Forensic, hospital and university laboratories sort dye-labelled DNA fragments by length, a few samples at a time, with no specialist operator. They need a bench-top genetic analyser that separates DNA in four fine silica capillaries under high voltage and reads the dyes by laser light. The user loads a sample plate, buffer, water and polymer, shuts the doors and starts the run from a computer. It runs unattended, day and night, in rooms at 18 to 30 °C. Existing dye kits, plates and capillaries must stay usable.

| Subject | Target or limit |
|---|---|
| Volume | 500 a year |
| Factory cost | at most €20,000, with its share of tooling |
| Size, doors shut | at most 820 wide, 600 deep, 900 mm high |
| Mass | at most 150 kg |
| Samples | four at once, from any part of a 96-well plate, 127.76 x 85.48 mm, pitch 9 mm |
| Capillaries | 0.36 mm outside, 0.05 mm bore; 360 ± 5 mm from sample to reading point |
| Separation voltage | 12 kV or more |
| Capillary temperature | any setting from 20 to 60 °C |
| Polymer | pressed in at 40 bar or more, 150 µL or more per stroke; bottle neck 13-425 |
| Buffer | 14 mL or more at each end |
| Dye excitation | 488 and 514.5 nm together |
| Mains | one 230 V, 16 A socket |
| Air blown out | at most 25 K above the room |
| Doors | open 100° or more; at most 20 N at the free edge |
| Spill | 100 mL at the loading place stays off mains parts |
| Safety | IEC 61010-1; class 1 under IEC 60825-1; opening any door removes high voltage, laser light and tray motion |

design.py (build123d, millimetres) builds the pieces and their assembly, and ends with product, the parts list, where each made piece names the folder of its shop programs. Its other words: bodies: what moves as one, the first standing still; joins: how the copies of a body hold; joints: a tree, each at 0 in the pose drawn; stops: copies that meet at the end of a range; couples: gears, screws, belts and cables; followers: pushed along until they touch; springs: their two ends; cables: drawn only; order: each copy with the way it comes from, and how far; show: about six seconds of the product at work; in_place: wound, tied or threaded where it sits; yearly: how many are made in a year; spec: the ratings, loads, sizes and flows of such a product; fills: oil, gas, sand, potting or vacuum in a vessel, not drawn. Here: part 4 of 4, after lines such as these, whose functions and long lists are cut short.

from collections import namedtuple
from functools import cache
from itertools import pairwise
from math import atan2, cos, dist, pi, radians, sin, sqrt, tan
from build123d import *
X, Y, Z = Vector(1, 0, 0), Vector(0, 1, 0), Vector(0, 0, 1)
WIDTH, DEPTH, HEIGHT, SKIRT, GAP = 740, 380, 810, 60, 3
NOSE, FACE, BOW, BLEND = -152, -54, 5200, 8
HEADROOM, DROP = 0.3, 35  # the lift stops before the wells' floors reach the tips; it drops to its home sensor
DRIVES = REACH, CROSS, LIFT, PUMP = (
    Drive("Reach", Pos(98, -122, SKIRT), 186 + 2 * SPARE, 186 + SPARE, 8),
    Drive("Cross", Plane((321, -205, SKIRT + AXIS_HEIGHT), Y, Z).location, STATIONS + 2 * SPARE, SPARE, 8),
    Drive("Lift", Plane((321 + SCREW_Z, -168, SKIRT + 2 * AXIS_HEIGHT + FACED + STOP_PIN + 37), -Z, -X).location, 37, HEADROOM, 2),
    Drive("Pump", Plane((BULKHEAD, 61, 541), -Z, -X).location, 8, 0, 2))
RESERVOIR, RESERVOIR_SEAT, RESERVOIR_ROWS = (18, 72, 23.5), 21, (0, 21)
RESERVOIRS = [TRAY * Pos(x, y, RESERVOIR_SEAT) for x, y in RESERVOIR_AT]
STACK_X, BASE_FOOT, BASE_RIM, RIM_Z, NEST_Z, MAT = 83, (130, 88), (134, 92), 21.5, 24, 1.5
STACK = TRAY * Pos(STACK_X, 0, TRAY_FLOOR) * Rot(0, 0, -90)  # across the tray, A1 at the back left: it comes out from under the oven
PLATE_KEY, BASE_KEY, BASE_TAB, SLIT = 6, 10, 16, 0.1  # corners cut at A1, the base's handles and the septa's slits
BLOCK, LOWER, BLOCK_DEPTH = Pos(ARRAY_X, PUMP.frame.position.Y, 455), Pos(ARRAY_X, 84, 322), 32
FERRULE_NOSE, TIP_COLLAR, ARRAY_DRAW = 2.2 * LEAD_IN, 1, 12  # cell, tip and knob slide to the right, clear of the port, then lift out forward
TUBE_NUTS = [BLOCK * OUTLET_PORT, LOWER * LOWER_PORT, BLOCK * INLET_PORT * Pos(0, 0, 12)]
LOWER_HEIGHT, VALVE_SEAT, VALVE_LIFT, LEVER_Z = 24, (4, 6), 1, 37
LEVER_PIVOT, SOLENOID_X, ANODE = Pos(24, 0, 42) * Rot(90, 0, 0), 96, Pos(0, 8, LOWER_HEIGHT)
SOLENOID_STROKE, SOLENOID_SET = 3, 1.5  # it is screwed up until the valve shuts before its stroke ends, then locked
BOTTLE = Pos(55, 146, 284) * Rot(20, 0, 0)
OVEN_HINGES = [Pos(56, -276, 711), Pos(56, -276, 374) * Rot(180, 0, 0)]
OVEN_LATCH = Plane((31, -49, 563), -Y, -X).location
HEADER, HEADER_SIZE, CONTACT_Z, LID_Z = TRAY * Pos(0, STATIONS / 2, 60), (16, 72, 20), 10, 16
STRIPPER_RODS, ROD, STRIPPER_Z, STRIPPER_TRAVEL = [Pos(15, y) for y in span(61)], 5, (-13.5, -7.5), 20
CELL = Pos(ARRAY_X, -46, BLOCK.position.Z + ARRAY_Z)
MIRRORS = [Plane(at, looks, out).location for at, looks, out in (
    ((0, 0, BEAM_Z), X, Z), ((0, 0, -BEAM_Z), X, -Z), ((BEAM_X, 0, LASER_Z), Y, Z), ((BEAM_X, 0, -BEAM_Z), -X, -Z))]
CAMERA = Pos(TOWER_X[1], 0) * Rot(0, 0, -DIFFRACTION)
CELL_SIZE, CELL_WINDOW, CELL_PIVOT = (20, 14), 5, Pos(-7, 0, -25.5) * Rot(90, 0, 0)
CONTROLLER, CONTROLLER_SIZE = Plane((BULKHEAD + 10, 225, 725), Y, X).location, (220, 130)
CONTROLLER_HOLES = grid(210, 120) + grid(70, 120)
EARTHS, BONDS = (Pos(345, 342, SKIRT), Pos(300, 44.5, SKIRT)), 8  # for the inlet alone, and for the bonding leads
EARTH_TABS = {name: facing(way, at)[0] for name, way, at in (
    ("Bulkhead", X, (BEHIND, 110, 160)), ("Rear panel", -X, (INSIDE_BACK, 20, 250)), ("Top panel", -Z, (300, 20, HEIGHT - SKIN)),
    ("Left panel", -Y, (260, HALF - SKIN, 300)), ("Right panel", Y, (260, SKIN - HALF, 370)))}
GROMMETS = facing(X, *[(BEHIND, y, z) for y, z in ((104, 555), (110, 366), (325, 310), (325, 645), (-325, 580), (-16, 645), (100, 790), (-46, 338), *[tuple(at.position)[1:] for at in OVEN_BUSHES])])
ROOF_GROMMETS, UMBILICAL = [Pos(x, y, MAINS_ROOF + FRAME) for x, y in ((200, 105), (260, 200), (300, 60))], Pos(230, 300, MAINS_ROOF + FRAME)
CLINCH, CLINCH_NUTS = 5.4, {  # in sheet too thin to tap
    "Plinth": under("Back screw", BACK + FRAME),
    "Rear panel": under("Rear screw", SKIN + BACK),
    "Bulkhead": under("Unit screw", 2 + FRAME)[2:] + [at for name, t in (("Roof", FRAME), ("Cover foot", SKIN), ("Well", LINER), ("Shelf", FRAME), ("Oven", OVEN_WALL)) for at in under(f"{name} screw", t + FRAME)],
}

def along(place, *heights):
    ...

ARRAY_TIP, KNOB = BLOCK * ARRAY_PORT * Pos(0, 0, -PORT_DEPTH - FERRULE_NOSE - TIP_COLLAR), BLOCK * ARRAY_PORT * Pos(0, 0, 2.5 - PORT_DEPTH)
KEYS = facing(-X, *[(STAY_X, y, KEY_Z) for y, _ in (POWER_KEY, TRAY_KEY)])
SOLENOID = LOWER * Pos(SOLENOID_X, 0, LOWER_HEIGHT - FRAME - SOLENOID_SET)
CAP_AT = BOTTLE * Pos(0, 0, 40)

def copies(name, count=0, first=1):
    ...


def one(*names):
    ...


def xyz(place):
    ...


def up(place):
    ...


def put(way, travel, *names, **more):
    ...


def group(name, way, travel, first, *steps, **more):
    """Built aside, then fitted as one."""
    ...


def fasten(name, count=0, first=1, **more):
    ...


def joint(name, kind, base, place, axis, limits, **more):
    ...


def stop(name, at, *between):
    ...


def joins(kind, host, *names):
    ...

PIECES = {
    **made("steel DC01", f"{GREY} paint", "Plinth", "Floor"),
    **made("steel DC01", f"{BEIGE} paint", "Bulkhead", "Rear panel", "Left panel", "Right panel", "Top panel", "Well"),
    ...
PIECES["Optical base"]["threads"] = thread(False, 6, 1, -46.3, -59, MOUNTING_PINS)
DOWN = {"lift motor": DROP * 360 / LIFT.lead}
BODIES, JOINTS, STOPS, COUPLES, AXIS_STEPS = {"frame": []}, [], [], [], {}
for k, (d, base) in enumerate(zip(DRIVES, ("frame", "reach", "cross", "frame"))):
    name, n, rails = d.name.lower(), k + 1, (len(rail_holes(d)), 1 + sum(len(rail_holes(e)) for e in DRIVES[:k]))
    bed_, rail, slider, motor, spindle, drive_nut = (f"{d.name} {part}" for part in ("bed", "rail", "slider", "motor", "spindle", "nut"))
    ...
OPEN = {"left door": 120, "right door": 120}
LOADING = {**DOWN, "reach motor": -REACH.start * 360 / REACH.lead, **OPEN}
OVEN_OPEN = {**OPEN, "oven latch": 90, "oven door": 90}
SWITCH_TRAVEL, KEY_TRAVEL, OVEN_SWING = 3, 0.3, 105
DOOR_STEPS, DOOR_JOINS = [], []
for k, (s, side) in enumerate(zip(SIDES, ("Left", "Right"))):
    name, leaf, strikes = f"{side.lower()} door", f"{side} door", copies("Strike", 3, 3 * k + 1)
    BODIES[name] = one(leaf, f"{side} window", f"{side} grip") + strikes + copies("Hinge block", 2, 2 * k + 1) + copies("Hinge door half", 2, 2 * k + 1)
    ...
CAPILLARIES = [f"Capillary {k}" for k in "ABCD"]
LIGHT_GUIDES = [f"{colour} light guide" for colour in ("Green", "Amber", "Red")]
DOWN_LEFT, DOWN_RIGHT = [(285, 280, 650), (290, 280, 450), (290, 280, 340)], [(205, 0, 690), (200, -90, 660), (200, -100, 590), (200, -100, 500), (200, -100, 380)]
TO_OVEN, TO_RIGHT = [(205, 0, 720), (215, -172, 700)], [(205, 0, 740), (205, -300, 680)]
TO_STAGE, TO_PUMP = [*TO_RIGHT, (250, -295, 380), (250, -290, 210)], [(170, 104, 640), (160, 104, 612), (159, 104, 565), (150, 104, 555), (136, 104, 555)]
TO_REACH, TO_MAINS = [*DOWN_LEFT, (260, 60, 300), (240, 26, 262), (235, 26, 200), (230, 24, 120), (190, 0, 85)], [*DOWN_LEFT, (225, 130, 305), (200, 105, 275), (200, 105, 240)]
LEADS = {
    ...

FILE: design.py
    "Pump motor": ((6, -52), *TO_PUMP, (112, 98, 560), (112, 82, 560)),
    "Pump encoder": ((23, -52), *TO_PUMP, (110, 98, 578), (110, 80, 580)),
    "Peltier module": ((60, -52), *TO_OVEN, (160, -172, 652), (134, -172, 648), (134, -172, 620)),
    "Thermal cut-out": ((84, -52), *TO_OVEN, (160, -172, 647), (130, -172, 645), (114, -172, 645)),
    "Reach sensor": ((-94, 52), *TO_REACH, (38, -90, 70), (38, -155, 70), (105, -166, 70), (120, -151, 68)),
    "Cross sensor": ((-81, 52), *TO_STAGE, (366, -215, 124, "reach"), (350, -183, 121, "reach")),
    "Lift sensor": ((-68, 52), *DOWN_RIGHT, (343, -122, 300, "cross"), (343, -124, 210, "cross"), (343, -139, 192, "cross")),
    "Pump sensor": ((-55, 52), *TO_PUMP, (130, 102, 528), (132, 90, 518)),
    "Oven thermistor": ((-43, 52), *TO_OVEN, (195, -230, 610), (185, -215, 545), (155, -175, 551), (130, -172, 555), (108, -172, 555)),
    "Air thermistor": ((-33, 52), *DOWN_RIGHT[:4], (190, -140, 455), (165, -150, 450), (135, -150, 450), (109, -150, 450)),
    "Cell thermistor": ((-23, 52), *DOWN_RIGHT, (195, -70, 340), (165, -46, 338), (135, -46, 338), (92, -62, 340), (88, -63, 351)),
    "Panel board": ((-3, 52), *DOWN_LEFT, (175, 325, 310), (120, 325, 310), (100, 325, 230), (50, 280, 190), (-90, 252, 168), (-120, 252, 170)),
    "Computer": ((20, 52), *TO_STAGE, (320, -305, 130), (320, -305, 105)),
    "HV supply": ((37, 52), *TO_RIGHT, (165, -275, 580), (165, -275, 545)),
    "Mains relay": ((52, 52), *TO_MAINS, (205, 160, 215), (190, 165, 215)),
    "Power supply": ((92, 52), *TO_MAINS, (200, 105, 123)),
    "Left door switch": ((-98, 40), (180, 325, 645), (110, 325, 645), (60, 346, 578), (29, 346, 578)),
    "Right door switch": ((-83, 40), *TO_RIGHT, (170, -325, 582), (115, -325, 582), (60, -346, 578), (29, -346, 578)),
    "Oven door sensor": ((-68, 40), (175, -16, 645), (130, -16, 645), (120, -14, 595), (81, -18, 590)),
    "Shutter": ((-55, 40), (205, -20, 650), (205, -25, 555)),
    "Solenoid": ((-45, 40), *DOWN_LEFT, (230, 84, 315), (191, 84, 315)),
    "Interior lamp": ((-35, 40), (185, 110, 790), (160, 100, 790), (110, 100, 790), (50, 100, 804), (26, 100, 806)),
    "Light switch": ((-25, 40), *TO_RIGHT, (170, -325, 578), (115, -325, 578), (80, -330, 500), (70, -320, 215), (35, -304, 200), (-10, -304, 200), (-100, -337, 221), (-126, -337, 221)),
    "Upper blower": ((-15, 40), (185, -40, 703), (165, -75, 703), (135, -75, 703), (100, -75, 703), (93, -75, 698)),
    "Lower blower": ((-5, 40), *DOWN_RIGHT[:4], (195, -200, 425), (165, -222, 420), (135, -222, 420), (100, -222, 420), (93, -222, 415)),
    "Sink fan": ((5, 40), *TO_OVEN, (185, -172, 670), (185, -172, 640)),
    "Supply fan": ((15, 40), *TO_MAINS, (350, 180, 195), (364, 205, 185)),
    "Exhaust fan": ((26.5, 40), (364, 160, 650), (364, 160, 600)),
    "Camera": ((38, 40), *DOWN_RIGHT[:1], (305, -77, 520), (305, -77, 459)),
    "Cell heater": ((48, 40), *DOWN_RIGHT, (195, -70, 340), (165, -46, 338), (135, -46, 338), (125, -46, 346)),
}


def cable(d, colour, *stations):
    points = [Vector(s[:3]) for s in stations]
    runs = [b - a for a, b in pairwise(points)]
    ways = [(a / a.length**2 + b / b.length**2).normalized() for a, b in zip([runs[0], *runs], [*runs, runs[-1]])]
    return {"d": d, "finish": f"{colour} rubber", "through": [[s[3] if s[3:] else "frame", xyz(p), xyz(w)] for s, p, w in zip(stations, points, ways)]}


WAYS = {name: [*[xyz(CONTROLLER * Pos(*plug, z)) for z in (2, 25)], *way] for name, (plug, *way) in LEADS.items()}
THROUGH_ROOF = [(300, 60, 240), (300, 60, 275), (295, 20, 345)]
CABLES = [
    *[cable(4, "grey", *way) for name, way in WAYS.items() if name != "Power supply"],
    *[cable(2.4, colour, *[(x, y + dy, z) for x, y, z in WAYS["Power supply"]]) for colour, dy in (("red", -2), ("black", 2))],  # the 24 V feed: two single cores of AWG 16
    *[lead for colour, dy in (("brown", -6), ("blue", 6)) for lead in (
        cable(3, colour, (339, 300 + dy, 228), (320, 300 + dy, 228), (320, 230 + dy, 236), (339, 230 + dy, 236)),
        cable(3, colour, (339, 230 + dy, 224), (315, 225 + dy, 224), (215, 190 + dy, 224), (190, 190 + dy, 224)),  # to the laser's supply through the relay
        cable(3, colour, (190, 190 + dy, 206), (215, 190 + dy, 206), (310, 230 + dy, 204), (315, 230 + dy, 183)),
        cable(3, colour, (339, 230 + dy, 224), (325, 200 + dy, 210), (325, 105 + dy, 160), (325, 105 + dy, 123)))],
    cable(3, "green", (339, 300, 236), (315, 335, 230), (330, 342, 90), (341, 342, 61)),  # protective earth
    *[cable(3, "green", (296, 44.5, 61 + k), (285, 44.5, 90), (290, 45, 140), *way) for k, way in enumerate((
        *[[*THROUGH_ROOF * (name != "Bulkhead"), *map(xyz, along(tab, 25, 11))] for name, tab in EARTH_TABS.items()],
        [(320, 80, 140), (325, 85, 123)], [(290, 150, 205), (315, 210, 183)],  # the two supplies
        [*THROUGH_ROOF, (300, 20, 560), (230, -100, 600), (160, -115, 600), (155, -132, 600)]))],  # the heat sink, and through its screws the heat plate
    cable(4, "grey", (355, -290, 105), (362, -290, 200), (362, -270, 360), (345, 0, 360), (262, 190, 310), (260, 200, 275), (260, 200, 240), (260, 200, 183)),  # laser control
    cable(12, "black", (230, 300, 183), (230, 300, 240), (230, 300, 280), (230, 280, 400), (230, 280, 474)),  # laser umbilical
    cable(5, "red", (165, -275, 425), (170, -270, 380), (215, -150, 346), (198, -122, 345), (178, -122, 345)),  # cathode
    cable(2, "black", (80, 92, 351), (90, 104, 364), (125, 110, 366), (160, 110, 366), (215, 105, 362), (240, 30, 345), (240, -280, 370), (165, -300, 400), (165, -300, 425)),  # anode
    cable(5, "black", (326, -85, 434), (352, -110, 420), (345, -300, 330), (340, -315, 130), (340, -315, 105)),  # camera data
]


def act(name, joint_name, end, held, at, by, curve, **more):
    return {"act": name, "joint": joint_name, "from": 0, "to": end, "grip": one(held)[0], "at": xyz(at), "hold": "Plinth-1", "by": by, "curve": curve, "source": "worked", **more}


SPEC = {
    "size": [538, WIDTH, HEIGHT], "volts": 230, "watts": 2000, "bar": 50, "range_c": [18, 65], "hot": {"Peltier module-1": 90, "Cell heater-1": 50},
    "mates": [["Plate base-1", "SBS nest"], ["Plate retainer-1", "pitch 9"], ["Luer fitting-1", "luer female"], ["Lower block-1", "M6 port"]],
    "wetted": one("Polymer bottle", "Supply tube", "Check valve", "Pump block", "Piston", "Piston seal", "Seal O-ring", "Trap seal", "Trap O-ring", "Trap ring", "Luer fitting", "Ferrule", "Array tip", "Tube nut",
                  "Interconnect tube", "Lower block", "Valve seat", "Valve pin", "Valve O-ring", "Jar spigot", "Buffer jar", "Reservoir", "Sample plate", "Electrode", *CAPILLARIES),
    "meets": ["water"],  # polymer and buffer are solutions in water; samples in formamide touch only the plate and the array's tips
    "work": [{"drive": "pump motor", "by": "motor", "out": "pump", "travel": PUMP.travel, "newtons": 142, "rated": 200},
             {"drive": "lift motor", "by": "motor", "out": "lift", "travel": LIFT.travel, "newtons": 25, "rated": 400},
             {"drive": "solenoid", "by": "motor", "out": "valve", "travel": VALVE_LIFT, "newtons": 63, "rated": 30}],
    "loads": [{"in": "Pump block-1", "bar": 50}],
    "flows": [{"of": "water", "bar": 50, "in": xyz(BLOCK * Pos(0, 0, -39)), "out": xyz(LOWER * Pos(0, 0, -13)), "open": {"solenoid": 0}, "shut": {"solenoid": SOLENOID_STROKE}, "bore": 1}],

    "acts": [
        act("key press", "tray button", KEY_TRAVEL, "Tray button", KEYS[1] * Pos(0, 0, 27), ["switch dome"], [[0, 0], [0.18, 2.5], [0.25, 1.5], [0.3, 3]]),
        act("door", "right door", 120, "Right grip", (NOSE, 0, 245), ["bought latch: two magnet catches of 8 N"], [[0, 14], [0.5, 4], [2, 1], [120, 1]]),
        act("door", "left door", 120, "Left grip", (NOSE, 80, 245), ["bought latch: two magnet catches of 8 N"], [[0, 14], [0.5, 4], [2, 1], [120, 1]]),
        act("lift plate stack", "plate stack", 80, "Plate base", STACK * Pos(-(BASE_RIM[0] + BASE_TAB) / 2, 0, NEST_Z), [], [[0, 1.1], [80, 1.1]]),
        act("lift reservoir", "reservoir", 25, "Reservoir-4", RESERVOIRS[3] * Pos(0, -RESERVOIR[1] / 2, 18), [], [[0, 0.15], [25, 0.15]]),
        act("pull anode jar", "jar", 18, "Buffer jar", LOWER * Pos(0, -15, -22), [one("Jar O-ring", "Buffer jar")], [[0, 18], [2.5, 14], [3.5, 0], [18, 0]]),
        act("screw cap", "bottle cap", 1260, "Bottle cap", CAP_AT * Pos(-8.4, 0, -3), [one("Bottle cap", "Polymer bottle")], [[0, 150], [30, 10], [1260, 5]], hold="Polymer bottle-1"),
        act("fitting nut", "array knob", 360, "Array knob", KNOB * Pos(12, 0, 13), [one("Array knob", "Ferrule")], [[0, 450], [45, 20], [360, 10]]),
        act("turn oven latch", "oven latch", 90, "Latch handle", OVEN_LATCH * Pos(0, -26, 9), ["bought latch"], [[0, 450], [60, 350], [90, 30]]),
        act("swing oven open", "oven door", 90, "Oven door", (35, -3, 620), [one("Oven hinge pin", "Oven door")], [[0, 0.1], [90, 0.1]]),
        act("open detection flap", "cell door", 90, "Cell door", CELL * Pos(-17, 0, 27), [copies("Cell magnet", 2)], [[0, 8], [3, 2], [10, 0], [90, -0.2]]),
    ],
}

product = {
    "name": "Four-capillary DNA analyzer",
    "yearly": 500,
    "pieces": PIECES,
    "bodies": {
        **BODIES,
        "lift": BODIES["lift"] + one("Tray arm", "Tray") + copies("Arm screw") + copies("Wide washer", 4) + copies("Tray screw") + copies("Reservoir", 3) + copies("Reservoir septum", 3),
        "pump": BODIES["pump"] + one("Piston holder", "Piston") + copies("Holder screw"),
        "reservoir": ["Reservoir-4", "Reservoir septum-4"],
        "plate stack": one("Plate base", "Sample plate", "Plate septum", "Plate retainer"),
        "stripper": one("Stripper plate") + copies("Stripper rod", 2) + copies("Stripper clip", 2) + copies("Stripper screw"),
        "oven door": one("Oven door", "Door foam", "Door liner", "Oven gasket", "Exit seal-2", "Sensor magnet", "Latch housing", "Latch nut"),
        "oven latch": one("Latch handle"),
        "cell door": one("Cell door", "Cell magnet-2") + copies("Cell pad", 2),
        "array knob": one("Array knob"),
        "solenoid": one("Solenoid plunger"),
        "valve lever": one("Valve lever"),
        "valve": one("Valve pin", "Valve O-ring"),
        "jar": one("Buffer jar"),
        "bottle cap": one("Bottle cap"),
        "power button": one("Power button", "Key stem-1"),
        "tray button": one("Tray button", "Key stem-2"),
    },
    "joins": [
        *joins("weld", "Plinth", "Floor", *copies("Weld nut", 4)),  # stitch welds and projection welds
        *joins("weld", "Right cover", "Side channel"),  # spot welds
        *DOOR_JOINS,
        *[[f"Earth tab-{n}", f"{sheet}-1", "weld"] for n, sheet in enumerate(EARTH_TABS, 1)],  # stud welds
        *[join for sheet, places in CLINCH_NUTS.items() for join in joins("press", sheet, *copies(f"{sheet} nut", len(places)))],
        *joins("snap", "Door frame", *copies("Magnet catch", 2)),
        *joins("snap", "Front panel", "Low magnet catch", "Light switch"),
        *joins("glue", "Front panel", *LIGHT_GUIDES),
        *joins("solder", "Panel board", *copies("Key switch", 2)),
        *joins("press", "Bulkhead", *copies("Standoff", len(CONTROLLER_HOLES))),
        *joins("rests", "Well", "Pump drip tray", "Well drip tray"),
        *joins("rests", "Drip shelf", "Knob drip tray"),
        *joins("rests", "Tray", *copies("Reservoir", 3)),  # these lift out as the fourth does
        *joins("rests", "Bottle holder", "Polymer bottle"),
        *[[f"{a}-{n}", f"{b}-{n}", kind] for a, b, kind in (("Stop pin", "Carriage", "press"), ("Reservoir septum", "Reservoir", "press"), ("Mirror", "Mirror post", "glue")) for n in (1, 2, 3, 4)],
        *joins("glue", "Piston holder", "Piston"),
        *joins("crimp", "Interconnect tube", *copies("Tube nut", 2)),  # on both tubes a ferrule grips, and its nut turns freely behind it
        *joins("crimp", "Supply tube", "Tube nut-3"),
        *joins("glue", "Lower block", "Jar spigot", "Anode"),
        *joins("press", "Lower block", "Valve seat"),
        *joins("press", "Valve mount", "Lever pin"),
        *joins("glue", "Oven body", "Oven foam", "Oven door sensor", "Air thermistor", "Exit seal"),
        *joins("glue", "Heat plate", "Plate film", "Spacer foam", "Oven thermistor", "Thermal cut-out"),
        *joins("press", "Heat plate", "Comb"),
        *joins("glue", "Oven door", "Door liner", "Sensor magnet", "Latch nut"),  # the liner shuts the nut in
        *joins("glue", "Door liner", "Door foam", "Oven gasket", "Exit seal-2"),
        *[[f"Oven hinge pin-{n}", f"Oven hinge-{n}", "press"] for n in (1, 2)],
        *joins("glue", "Header seat", "HV socket"),
        *joins("braze", "Contact plate", *copies("Electrode", 4)),
        *joins("weld", "Header", "Header lid"),  # ultrasonic
        *joins("glue", "Header", "Header sleeve", *copies("Electrode", 4)),
        *[[*one(*pair), "glue"] for pair in (*zip(CAPILLARIES, copies("Electrode", 4)), *pairwise(CAPILLARIES))],
        *joins("glue", "Detection cell", *CAPILLARIES[::3]),  # all four are potted in the cell and in the tip, and hold together only there
        *joins("glue", "Array tip", *CAPILLARIES[::3]),
        *joins("press", "Detection block", "Cell door pin"),
        *joins("glue", "Detection block", "Cell magnet-1", "Cell heater", "Cell thermistor"),
        *[[f"Focusing lens-{n}", f"Lens slide-{n}", "glue"] for n in (1, 2)],
        *joins("glue", "Cell door", *copies("Cell pad", 2), "Cell magnet-2"),
        *joins("glue", "Top panel", "Interior lamp"),
        *joins("snap", "Header seat", *copies("Header snap pin", 2)),
        *joins("snap", "Plate base", "Plate retainer"),
        *joins("glue", "Imaging lens", "Lens hood"),
        *joins("glue", "Beam tower", "Beam splitter", "Notch filter", "Emission glass", "Grating"),
    ],
    "joints": [
        *JOINTS,
        joint("reservoir", "slide", "lift", RESERVOIRS[3], Z, (0, 25), comes_out=True, after=LOADING, holds_by="hand"),  # this and the stack sit in their nests by weight
        joint("plate stack", "slide", "lift", STACK, Z, (0, 80), comes_out=True, after=LOADING, holds_by="hand"),
        joint("stripper", "slide", "frame", HEADER * STRIPPER_RODS[0], Z, (-STRIPPER_TRAVEL, HEADROOM)),
        joint("oven door", "hinge", "frame", OVEN_HINGES[0], Z, (0, OVEN_SWING), after={**OPEN, "oven latch": 90}),
        joint("oven latch", "hinge", "oven door", OVEN_LATCH, -X, (0, 90), after=OPEN, holds_by=one("Latch housing", "Latch handle")),  # shut, the gasket also presses its pawl on the oven
        joint("cell door", "hinge", "frame", CELL * CELL_PIVOT, -Y, (0, 98), after=OVEN_OPEN, holds_by=copies("Cell magnet", 2)),
        joint("array knob", "screw", "frame", KNOB, -Y, (0, 2160), pitch=1, after=OPEN, comes_out=True),
        joint("solenoid", "slide", "frame", SOLENOID, Z, (0, SOLENOID_STROKE)),
        joint("valve lever", "hinge", "frame", LOWER * LEVER_PIVOT, -Y, (0, 2.4)),
        joint("valve", "slide", "frame", LOWER * Pos(0, 0, 15), Z, (-VALVE_LIFT, 0)),
        joint("jar", "slide", "frame", LOWER, -Z, (0, 18), comes_out=True, after=OPEN, holds_by=one("Jar O-ring", "Buffer jar")),  # off its O-ring it is in the hand, and leaves to the front
        joint("bottle cap", "screw", "frame", CAP_AT, up(BOTTLE), (0, 1260), pitch=2.12, after=OPEN, comes_out=True),
        joint("power button", "slide", "frame", KEYS[0], X, (0, KEY_TRAVEL)),
        joint("tray button", "slide", "frame", KEYS[1], X, (0, KEY_TRAVEL)),
    ],
    "stops": [
        *STOPS,
        stop("stripper", -STRIPPER_TRAVEL, "Stripper clip", "Header seat"),
        stop("valve", -VALVE_LIFT, "Valve pin", "Valve seat"),
        stop("oven door", OVEN_SWING, "Oven door", "Right cover"),
    ],
    "couples": COUPLES,
    "followers": [
        {"joint": "stripper", "between": one("Stripper plate", "Reservoir septum"), "toward": -1},  # or another septum or the retainer, whichever stands under it
        {"joint": "valve lever", "between": one("Valve lever", "Solenoid plunger"), "toward": -1},
        {"joint": "valve", "between": one("Valve pin", "Valve lever"), "toward": 1},
        {"joint": "left door switch", "between": ["Switch plunger-1", "Strike-2"], "toward": 1},
        {"joint": "right door switch", "between": ["Switch plunger-2", "Strike-5"], "toward": 1},
    ],
    "springs": [
        *[{"copy": f"Stripper spring-{k + 1}", "from": ["stripper", xyz(HEADER * at * Pos(0, 0, STRIPPER_Z[1]))], "to": ["frame", xyz(HEADER * at * Pos(0, 0, 12))]} for k, at in enumerate(STRIPPER_RODS)],
        {"copy": "Valve spring-1", "from": ["frame", xyz(LOWER * Pos(0, 0, LOWER_HEIGHT))], "to": ["valve", xyz(LOWER * Pos(0, 0, LEVER_Z - 3))]},
    ],
    "cables": CABLES,
    "fills": [{"in": "Array tip-1", "of": "epoxy potting", "litres": 0.00004}, {"in": "Header-1", "of": "epoxy potting", "litres": 0.0017}],
    "spec": SPEC,
    "order": [
        {"put": one("Plinth")}, put(Z, 60, *copies("Weld nut", 4)), put(-X, 5, *copies("Plinth nut", 3)), put(Z, 20, "Floor"),
        *[step for n in (1, 2, 3, 4) for step in group(f"foot {n}", -Z, 50, f"Foot-{n}", put(Z, 40, f"Lock nut-{n}"))],
        # Autosampler and supplies
        put(Z, 60, "Reach bed"), fasten("Reach bed screw"), *AXIS_STEPS["reach"],
        put(Z, 60, "Cross bed"), fasten("Cross bed screw"), *AXIS_STEPS["cross"],
        put(Z, 60, "Lift bed"), fasten("Lift bed screw"), *AXIS_STEPS["lift"],
        *group("bulkhead", Z, 300, "Bulkhead", put(-X, 15, *copies("Standoff", len(CONTROLLER_HOLES)), *copies("Bulkhead nut", 6)), put(X, 5, "Earth tab-1", *copies("Bulkhead nut", 13, 7)),
               put(X, 10, *copies("Grommet", len(GROMMETS)))), fasten("Bulkhead screw"),
        put(Z, 20, "Well leg"), fasten("Leg screw"), put(-X, 300, "Well"), fasten("Well screw"),
        put(Z, 20, *copies("Supply rail", 2)), put(Z, 120, "Laser supply", "Power supply"), put(X, 80, "Computer"), fasten("Supply screw"), fasten("Unit screw", 2),
        put(Z, 10, *copies("Earth washer", 2)), *[put(Z, 10, tag) for tag in copies("Earth tag", 1 + BONDS)], fasten("Earth screw"), fasten("Bonding screw"),
        put(X, 60, "HV supply", "Mains relay"), fasten("Unit screw", 4, 3), put(X, 40, "Controller board"), fasten("Controller screw"),
        *group("mains cover", X, 250, "Mains cover", put(Z, 10, *copies("Grommet", len(ROOF_GROMMETS), len(GROMMETS) + 1), "Umbilical grommet")), fasten("Partition screw"), fasten("Roof screw"),
        # Optics
        *group("optics", X, 260, "Beam tower", put(X, 30, "Beam splitter"), put(X, 20, "Notch filter"), put(X, 20, "Emission glass"), put(X, 20, "Grating"),
               *[step for n in (3, 4) for step in group(f"mirror {n}", up(MIRRORS[n - 1]), 30, f"Mirror post-{n}", put(-up(MIRRORS[n - 1]), 20, f"Mirror-{n}"))],
               fasten("Optics set screw", 2, 4), put(Y, 30, "Shutter"), fasten("Shutter screw"),
               *group("camera", -Y, 80, "Camera", put(-CAMERA.x_axis.direction, 20, "Imaging lens"), put(-CAMERA.x_axis.direction, 20, "Lens hood"), put(-Y, 60, "Camera bracket"), fasten("Camera screw")), fasten("Bracket screw"),
               put(-X, 30, "Optical base"), fasten("Tower screw")), fasten("Base screw"),
        *group("detector", -X, 100, "Detection block", put(X, 50, "Collecting lens"), put(-X, 30, *copies("Slide spring", 2)),
               *[step for n in (1, 2) for step in group(f"lens {n}", -X, 30, f"Lens slide-{n}", put(Z, 10, f"Focusing lens-{n}"))], fasten("Lens screw"), put(Y, 15, *copies("Slide set screw")),
               *[step for n in (1, 2) for step in group(f"mirror {n}", up(MIRRORS[n - 1]), 30, f"Mirror post-{n}", put(-up(MIRRORS[n - 1]), 20, f"Mirror-{n}"))],
               put(Y, 25, *copies("Optics set screw", 3)), put(Y, 40, "Light shield"), fasten("Shield screw"), put(-X, 30, "Cell magnet-1"),
               put(-Z, 50, "Cell heater", "Cell thermistor"), put(X, 10, "Block insulator")), fasten("Detector screw"),
        put(X, 130, "Laser"), fasten("Laser screw"),
        # Pump
        put(-X, 60, "Valve mount"), put(X, 60, "Solenoid bracket"), fasten("Valve mount screw"), put(-Z, 30, "Solenoid", "Solenoid plunger"), put(Z, 20, "Solenoid nut"),
        put(-X, 120, "Valve lever"), put(Y, 30, "Lever pin"), put(-X, 130, "Pump drip tray"),
        *group("lower block", -X, 60, "Lower block", put(-Z, 20, "Jar spigot"), put(-Z, 20, "Jar O-ring"), put(Z, 50, "Anode", "Valve seat"), put(Z, 20, "Valve spring"),
               *group("valve pin", Z, 40, "Valve pin", put(-Z, 20, "Valve O-ring")), put(up(TUBE_NUTS[1]), 15, "Tube nut-2"), put(-Z, 30, "Buffer jar")), put(-X, 5, *copies("Wide washer", 2, 7)), fasten("Lower block screw"),
        put(-X, 20, *copies("Mounting pin", 2)),
        *group("pump block", -X, 60, "Pump block", *group("lower seal", Z, 30, "Piston seal-1", put(Z, 10, "Seal O-ring-1")), put(Z, 30, "Trap ring"),
               *group("upper seal", Z, 30, "Trap seal", put(Z, 10, "Trap O-ring")), put(Z, 20, "Gland"), fasten("Gland screw"),
               put(-X, 15, "Luer fitting-1"), put(Y, 15, "Luer fitting-2"), put(-Z, 15, "Check valve"), put(-Z, 15, "Tube nut-3"), put(up(TUBE_NUTS[0]), 15, "Tube nut-1")),
        put(-X, 5, *copies("Wide washer", 2, 5)), fasten("Pump block screw"),
        *group("pump drive", Z, 60, "Pump bed", *AXIS_STEPS["pump"], put(-X, 30, "Piston holder"), fasten("Holder screw"), put(-Z, 40, "Piston")), fasten("Pump bed screw"),
        *group("bottle", -X, 120, "Bottle holder", put(up(BOTTLE), 20, "Polymer bottle"), put(up(BOTTLE), 20, "Bottle cap")), fasten("Bottle holder screw"),
        {"put": one("Interconnect tube", "Supply tube"), "in_place": "threaded"},  # their nuts are tightened only now
        put(-X, 100, "Drip shelf"), fasten("Shelf screw"), put(-X, 70, "Knob drip tray"), put(-X, 120, "Pump cover"), fasten("Pump cover screw"),
        # Oven, array and tray
        *group("oven", -X, 200, "Oven body", put(X, 60, "Oven foam"), put(X, 80, "Oven door sensor", "Air thermistor"),
               *group("lower oven hinge", -X, 30, "Oven hinge-2", put(Z, 42, "Oven hinge pin-2")), fasten("Oven hinge screw", 2, 3),  # each pin is pressed into its loose hinge
               *group("heater", -X, 140, "Heat plate", put(-X, 5, "Plate film"), put(X, 20, "Oven thermistor", "Thermal cut-out"), put(X, 30, "Heat spacer"), fasten("Spacer screw"),
                      put(X, 40, "Spacer foam"), put(X, 30, "Peltier module"), put(X, 30, "Heat sink"),
                      fasten("Sink screw"), put(X, 30, "Sink fan"), fasten("Sink fan screw"),
                      put(-X, 20, *copies("Grille spacer", 4)), put(-X, 30, "Heat grille"), fasten("Grille screw"), put(-X, 30, *copies("Oven blower", 2)), put(-X, 20, "Blower cover"),
                      fasten("Blower screw"), put(-X, 20, "Comb")), fasten("Heat plate screw"), put(-X, 30, "Exit seal"),
               *group("seat", -X, 130, "Stripper plate", put(Z, 10, *copies("Stripper rod", 2)), fasten("Stripper screw"), put(Z, 60, *copies("Stripper spring", 2)), put(Z, 60, "Header seat"),
                      put(-X, 10, *copies("Stripper clip", 2)), put(X, 30, "HV socket")), fasten("Seat screw")), fasten("Oven screw"),
        # The array is potted on the bench. Its cell, tip and knob go in together and slide left into the port;
        # the loop flexes while header and comb are pushed home, so the capillaries are listed last
        {"group": "array tip", "steps": [{"put": one("Array tip")}, put(-Y, 30, "Ferrule"), put(-Y, 30, "Array knob")]},
        {"put": ["@array tip", "Detection cell-1"], "path": [[0, -ARRAY_DRAW, 0], [-80, 0, 0]]},
        *group("cell door", -X, 30, "Cell door", put(X, 10, *copies("Cell pad", 2), "Cell magnet-2")), put(Y, 50, "Cell door pin"),
        *group("header", -X, 110, "Header", *group("electrodes", Z, 45, "Contact plate", put(-Z, 5, *copies("Electrode", 4))), put(X, 80, "Header sleeve"), put(Z, 20, "Header lid")),
        put(-X, 30, *copies("Header snap pin", 2)), *[{"put": one(name), "in_place": "threaded"} for name in CAPILLARIES],
        {"group": "tray", "steps": [
            {"put": one("Tray arm")}, put(Z, 60, "Tray"), fasten("Tray screw"), put(Z, 30, *copies("Reservoir", 4)), put(Z, 10, *copies("Reservoir septum", 4)),
            put(Z, 20, "Plate base"), put(Z, 20, "Sample plate"), put(Z, 20, "Plate septum"), put(Z, 40, "Plate retainer")]},
        {"put": ["@tray"], "path": [[0, 0, -19], [-235, 0, 0], [0, 0, 70], [-200, 0, 0]]}, put(-X, 5, *copies("Wide washer", 4)), fasten("Arm screw"),
        {"put": one("Well drip tray"), "path": [[0, 0, 20], [-80, 0, 0], [0, 0, 100]]},
        {"group": "oven door", "steps": [
            {"put": one("Oven door")}, put(X, 50, "Latch nut"), put(X, 10, "Sensor magnet"),
            *group("liner", X, 30, "Door liner", put(-X, 20, "Door foam"), put(X, 15, "Oven gasket", "Exit seal-2"))]},
        {"put": ["@oven door"], "path": [[0, 0, 7], [-80, 0, 0]]},
        *group("upper oven hinge", Z, 45, "Oven hinge-1", put(-Z, 42, "Oven hinge pin-1")), put(X, 80, *copies("Oven hinge screw", 2)),
        put(-X, 60, "Latch housing", "Latch handle", turn={"at": xyz(OVEN_LATCH), "axis": xyz(-X), "angle": 90}),
        # Cabinet
        put(-X, 160, "Left cover"), *group("right cover", -X, 160, "Right cover", put(Y, 20, "Side channel")), fasten("Cover foot screw"),
        put(-Y, 5, *copies("Access plug", 2)), put(Y, 5, "Access plug-3"),
        put(Z, 30, *copies("Panel stay", 2)), fasten("Stay screw"),
        *group("front panel", -X, 160, "Front panel", put(X, 30, "Power button", "Tray button"), put(-X, 30, *LIGHT_GUIDES), put(-X, 30, "Light switch", "Low magnet catch"),
               *group("panel board", X, 130, "Panel board", *[put(-X, 10, f"Key switch-{n}", f"Key stem-{n}") for n in (1, 2)]), fasten("Panel board screw")), fasten("Panel screw"),
        put(Z, 760, "Door frame"), fasten("Frame screw"), fasten("Cover screw"),
        *[put(X, 20, f"Door switch-{n}", f"Switch plunger-{n}") for n in (1, 2)],
        *group("rear panel", X, 130, "Rear panel", put(-X, 5, "Earth tab-2", *copies("Rear panel nut", 6)), put(X, 50, "Mains inlet", "Breaker"), fasten("Mains screw"), put(-X, 10, *copies("Mains nut", 4)),
               put(-X, 30, "Exhaust fan", "Supply fan"), put(-X, 30, "Exhaust duct"), put(X, 10, "Finger guard"), fasten("Exhaust screw"), fasten("Supply fan screw"), put(-X, 10, *copies("Exhaust nut", 8))), fasten("Back screw"),
        *group("top panel", Z, 50, "Top panel", put(-Z, 40, "Earth tab-3", "Interior lamp")), fasten("Top screw"), put(-X, 20, *copies("Magnet catch", 2)),
        *group("left panel", Y, 50, "Left panel", put(-Y, 30, "Earth tab-4")), *group("right panel", -Y, 50, "Right panel", put(Y, 30, "Earth tab-5")), fasten("Side screw"), fasten("Rear screw"),
        *DOOR_STEPS,
    ],
    "show": [
        {"light": True, "seconds": 0.2},
        {"move": {"solenoid": SOLENOID_STROKE}, "seconds": 0.2},
        {"move": {"pump motor": PUMP.travel * 360 / PUMP.lead}, "seconds": 0.7},
        {"move": DOWN, "seconds": 0.4},
        {"move": {"reach motor": LOADING["reach motor"]}, "seconds": 0.7},
        {"move": {**OPEN, "solenoid": 0}, "seconds": 1.1},  # an open door cuts pump and valve
        {"move": {"plate stack": 80}, "seconds": 0.7},
        {"move": {"plate stack": 0}, "seconds": 0.7},
        {"move": {"oven latch": 90}, "seconds": 0.4},
        {"move": {"oven door": 90}, "seconds": 1},
    ],
}
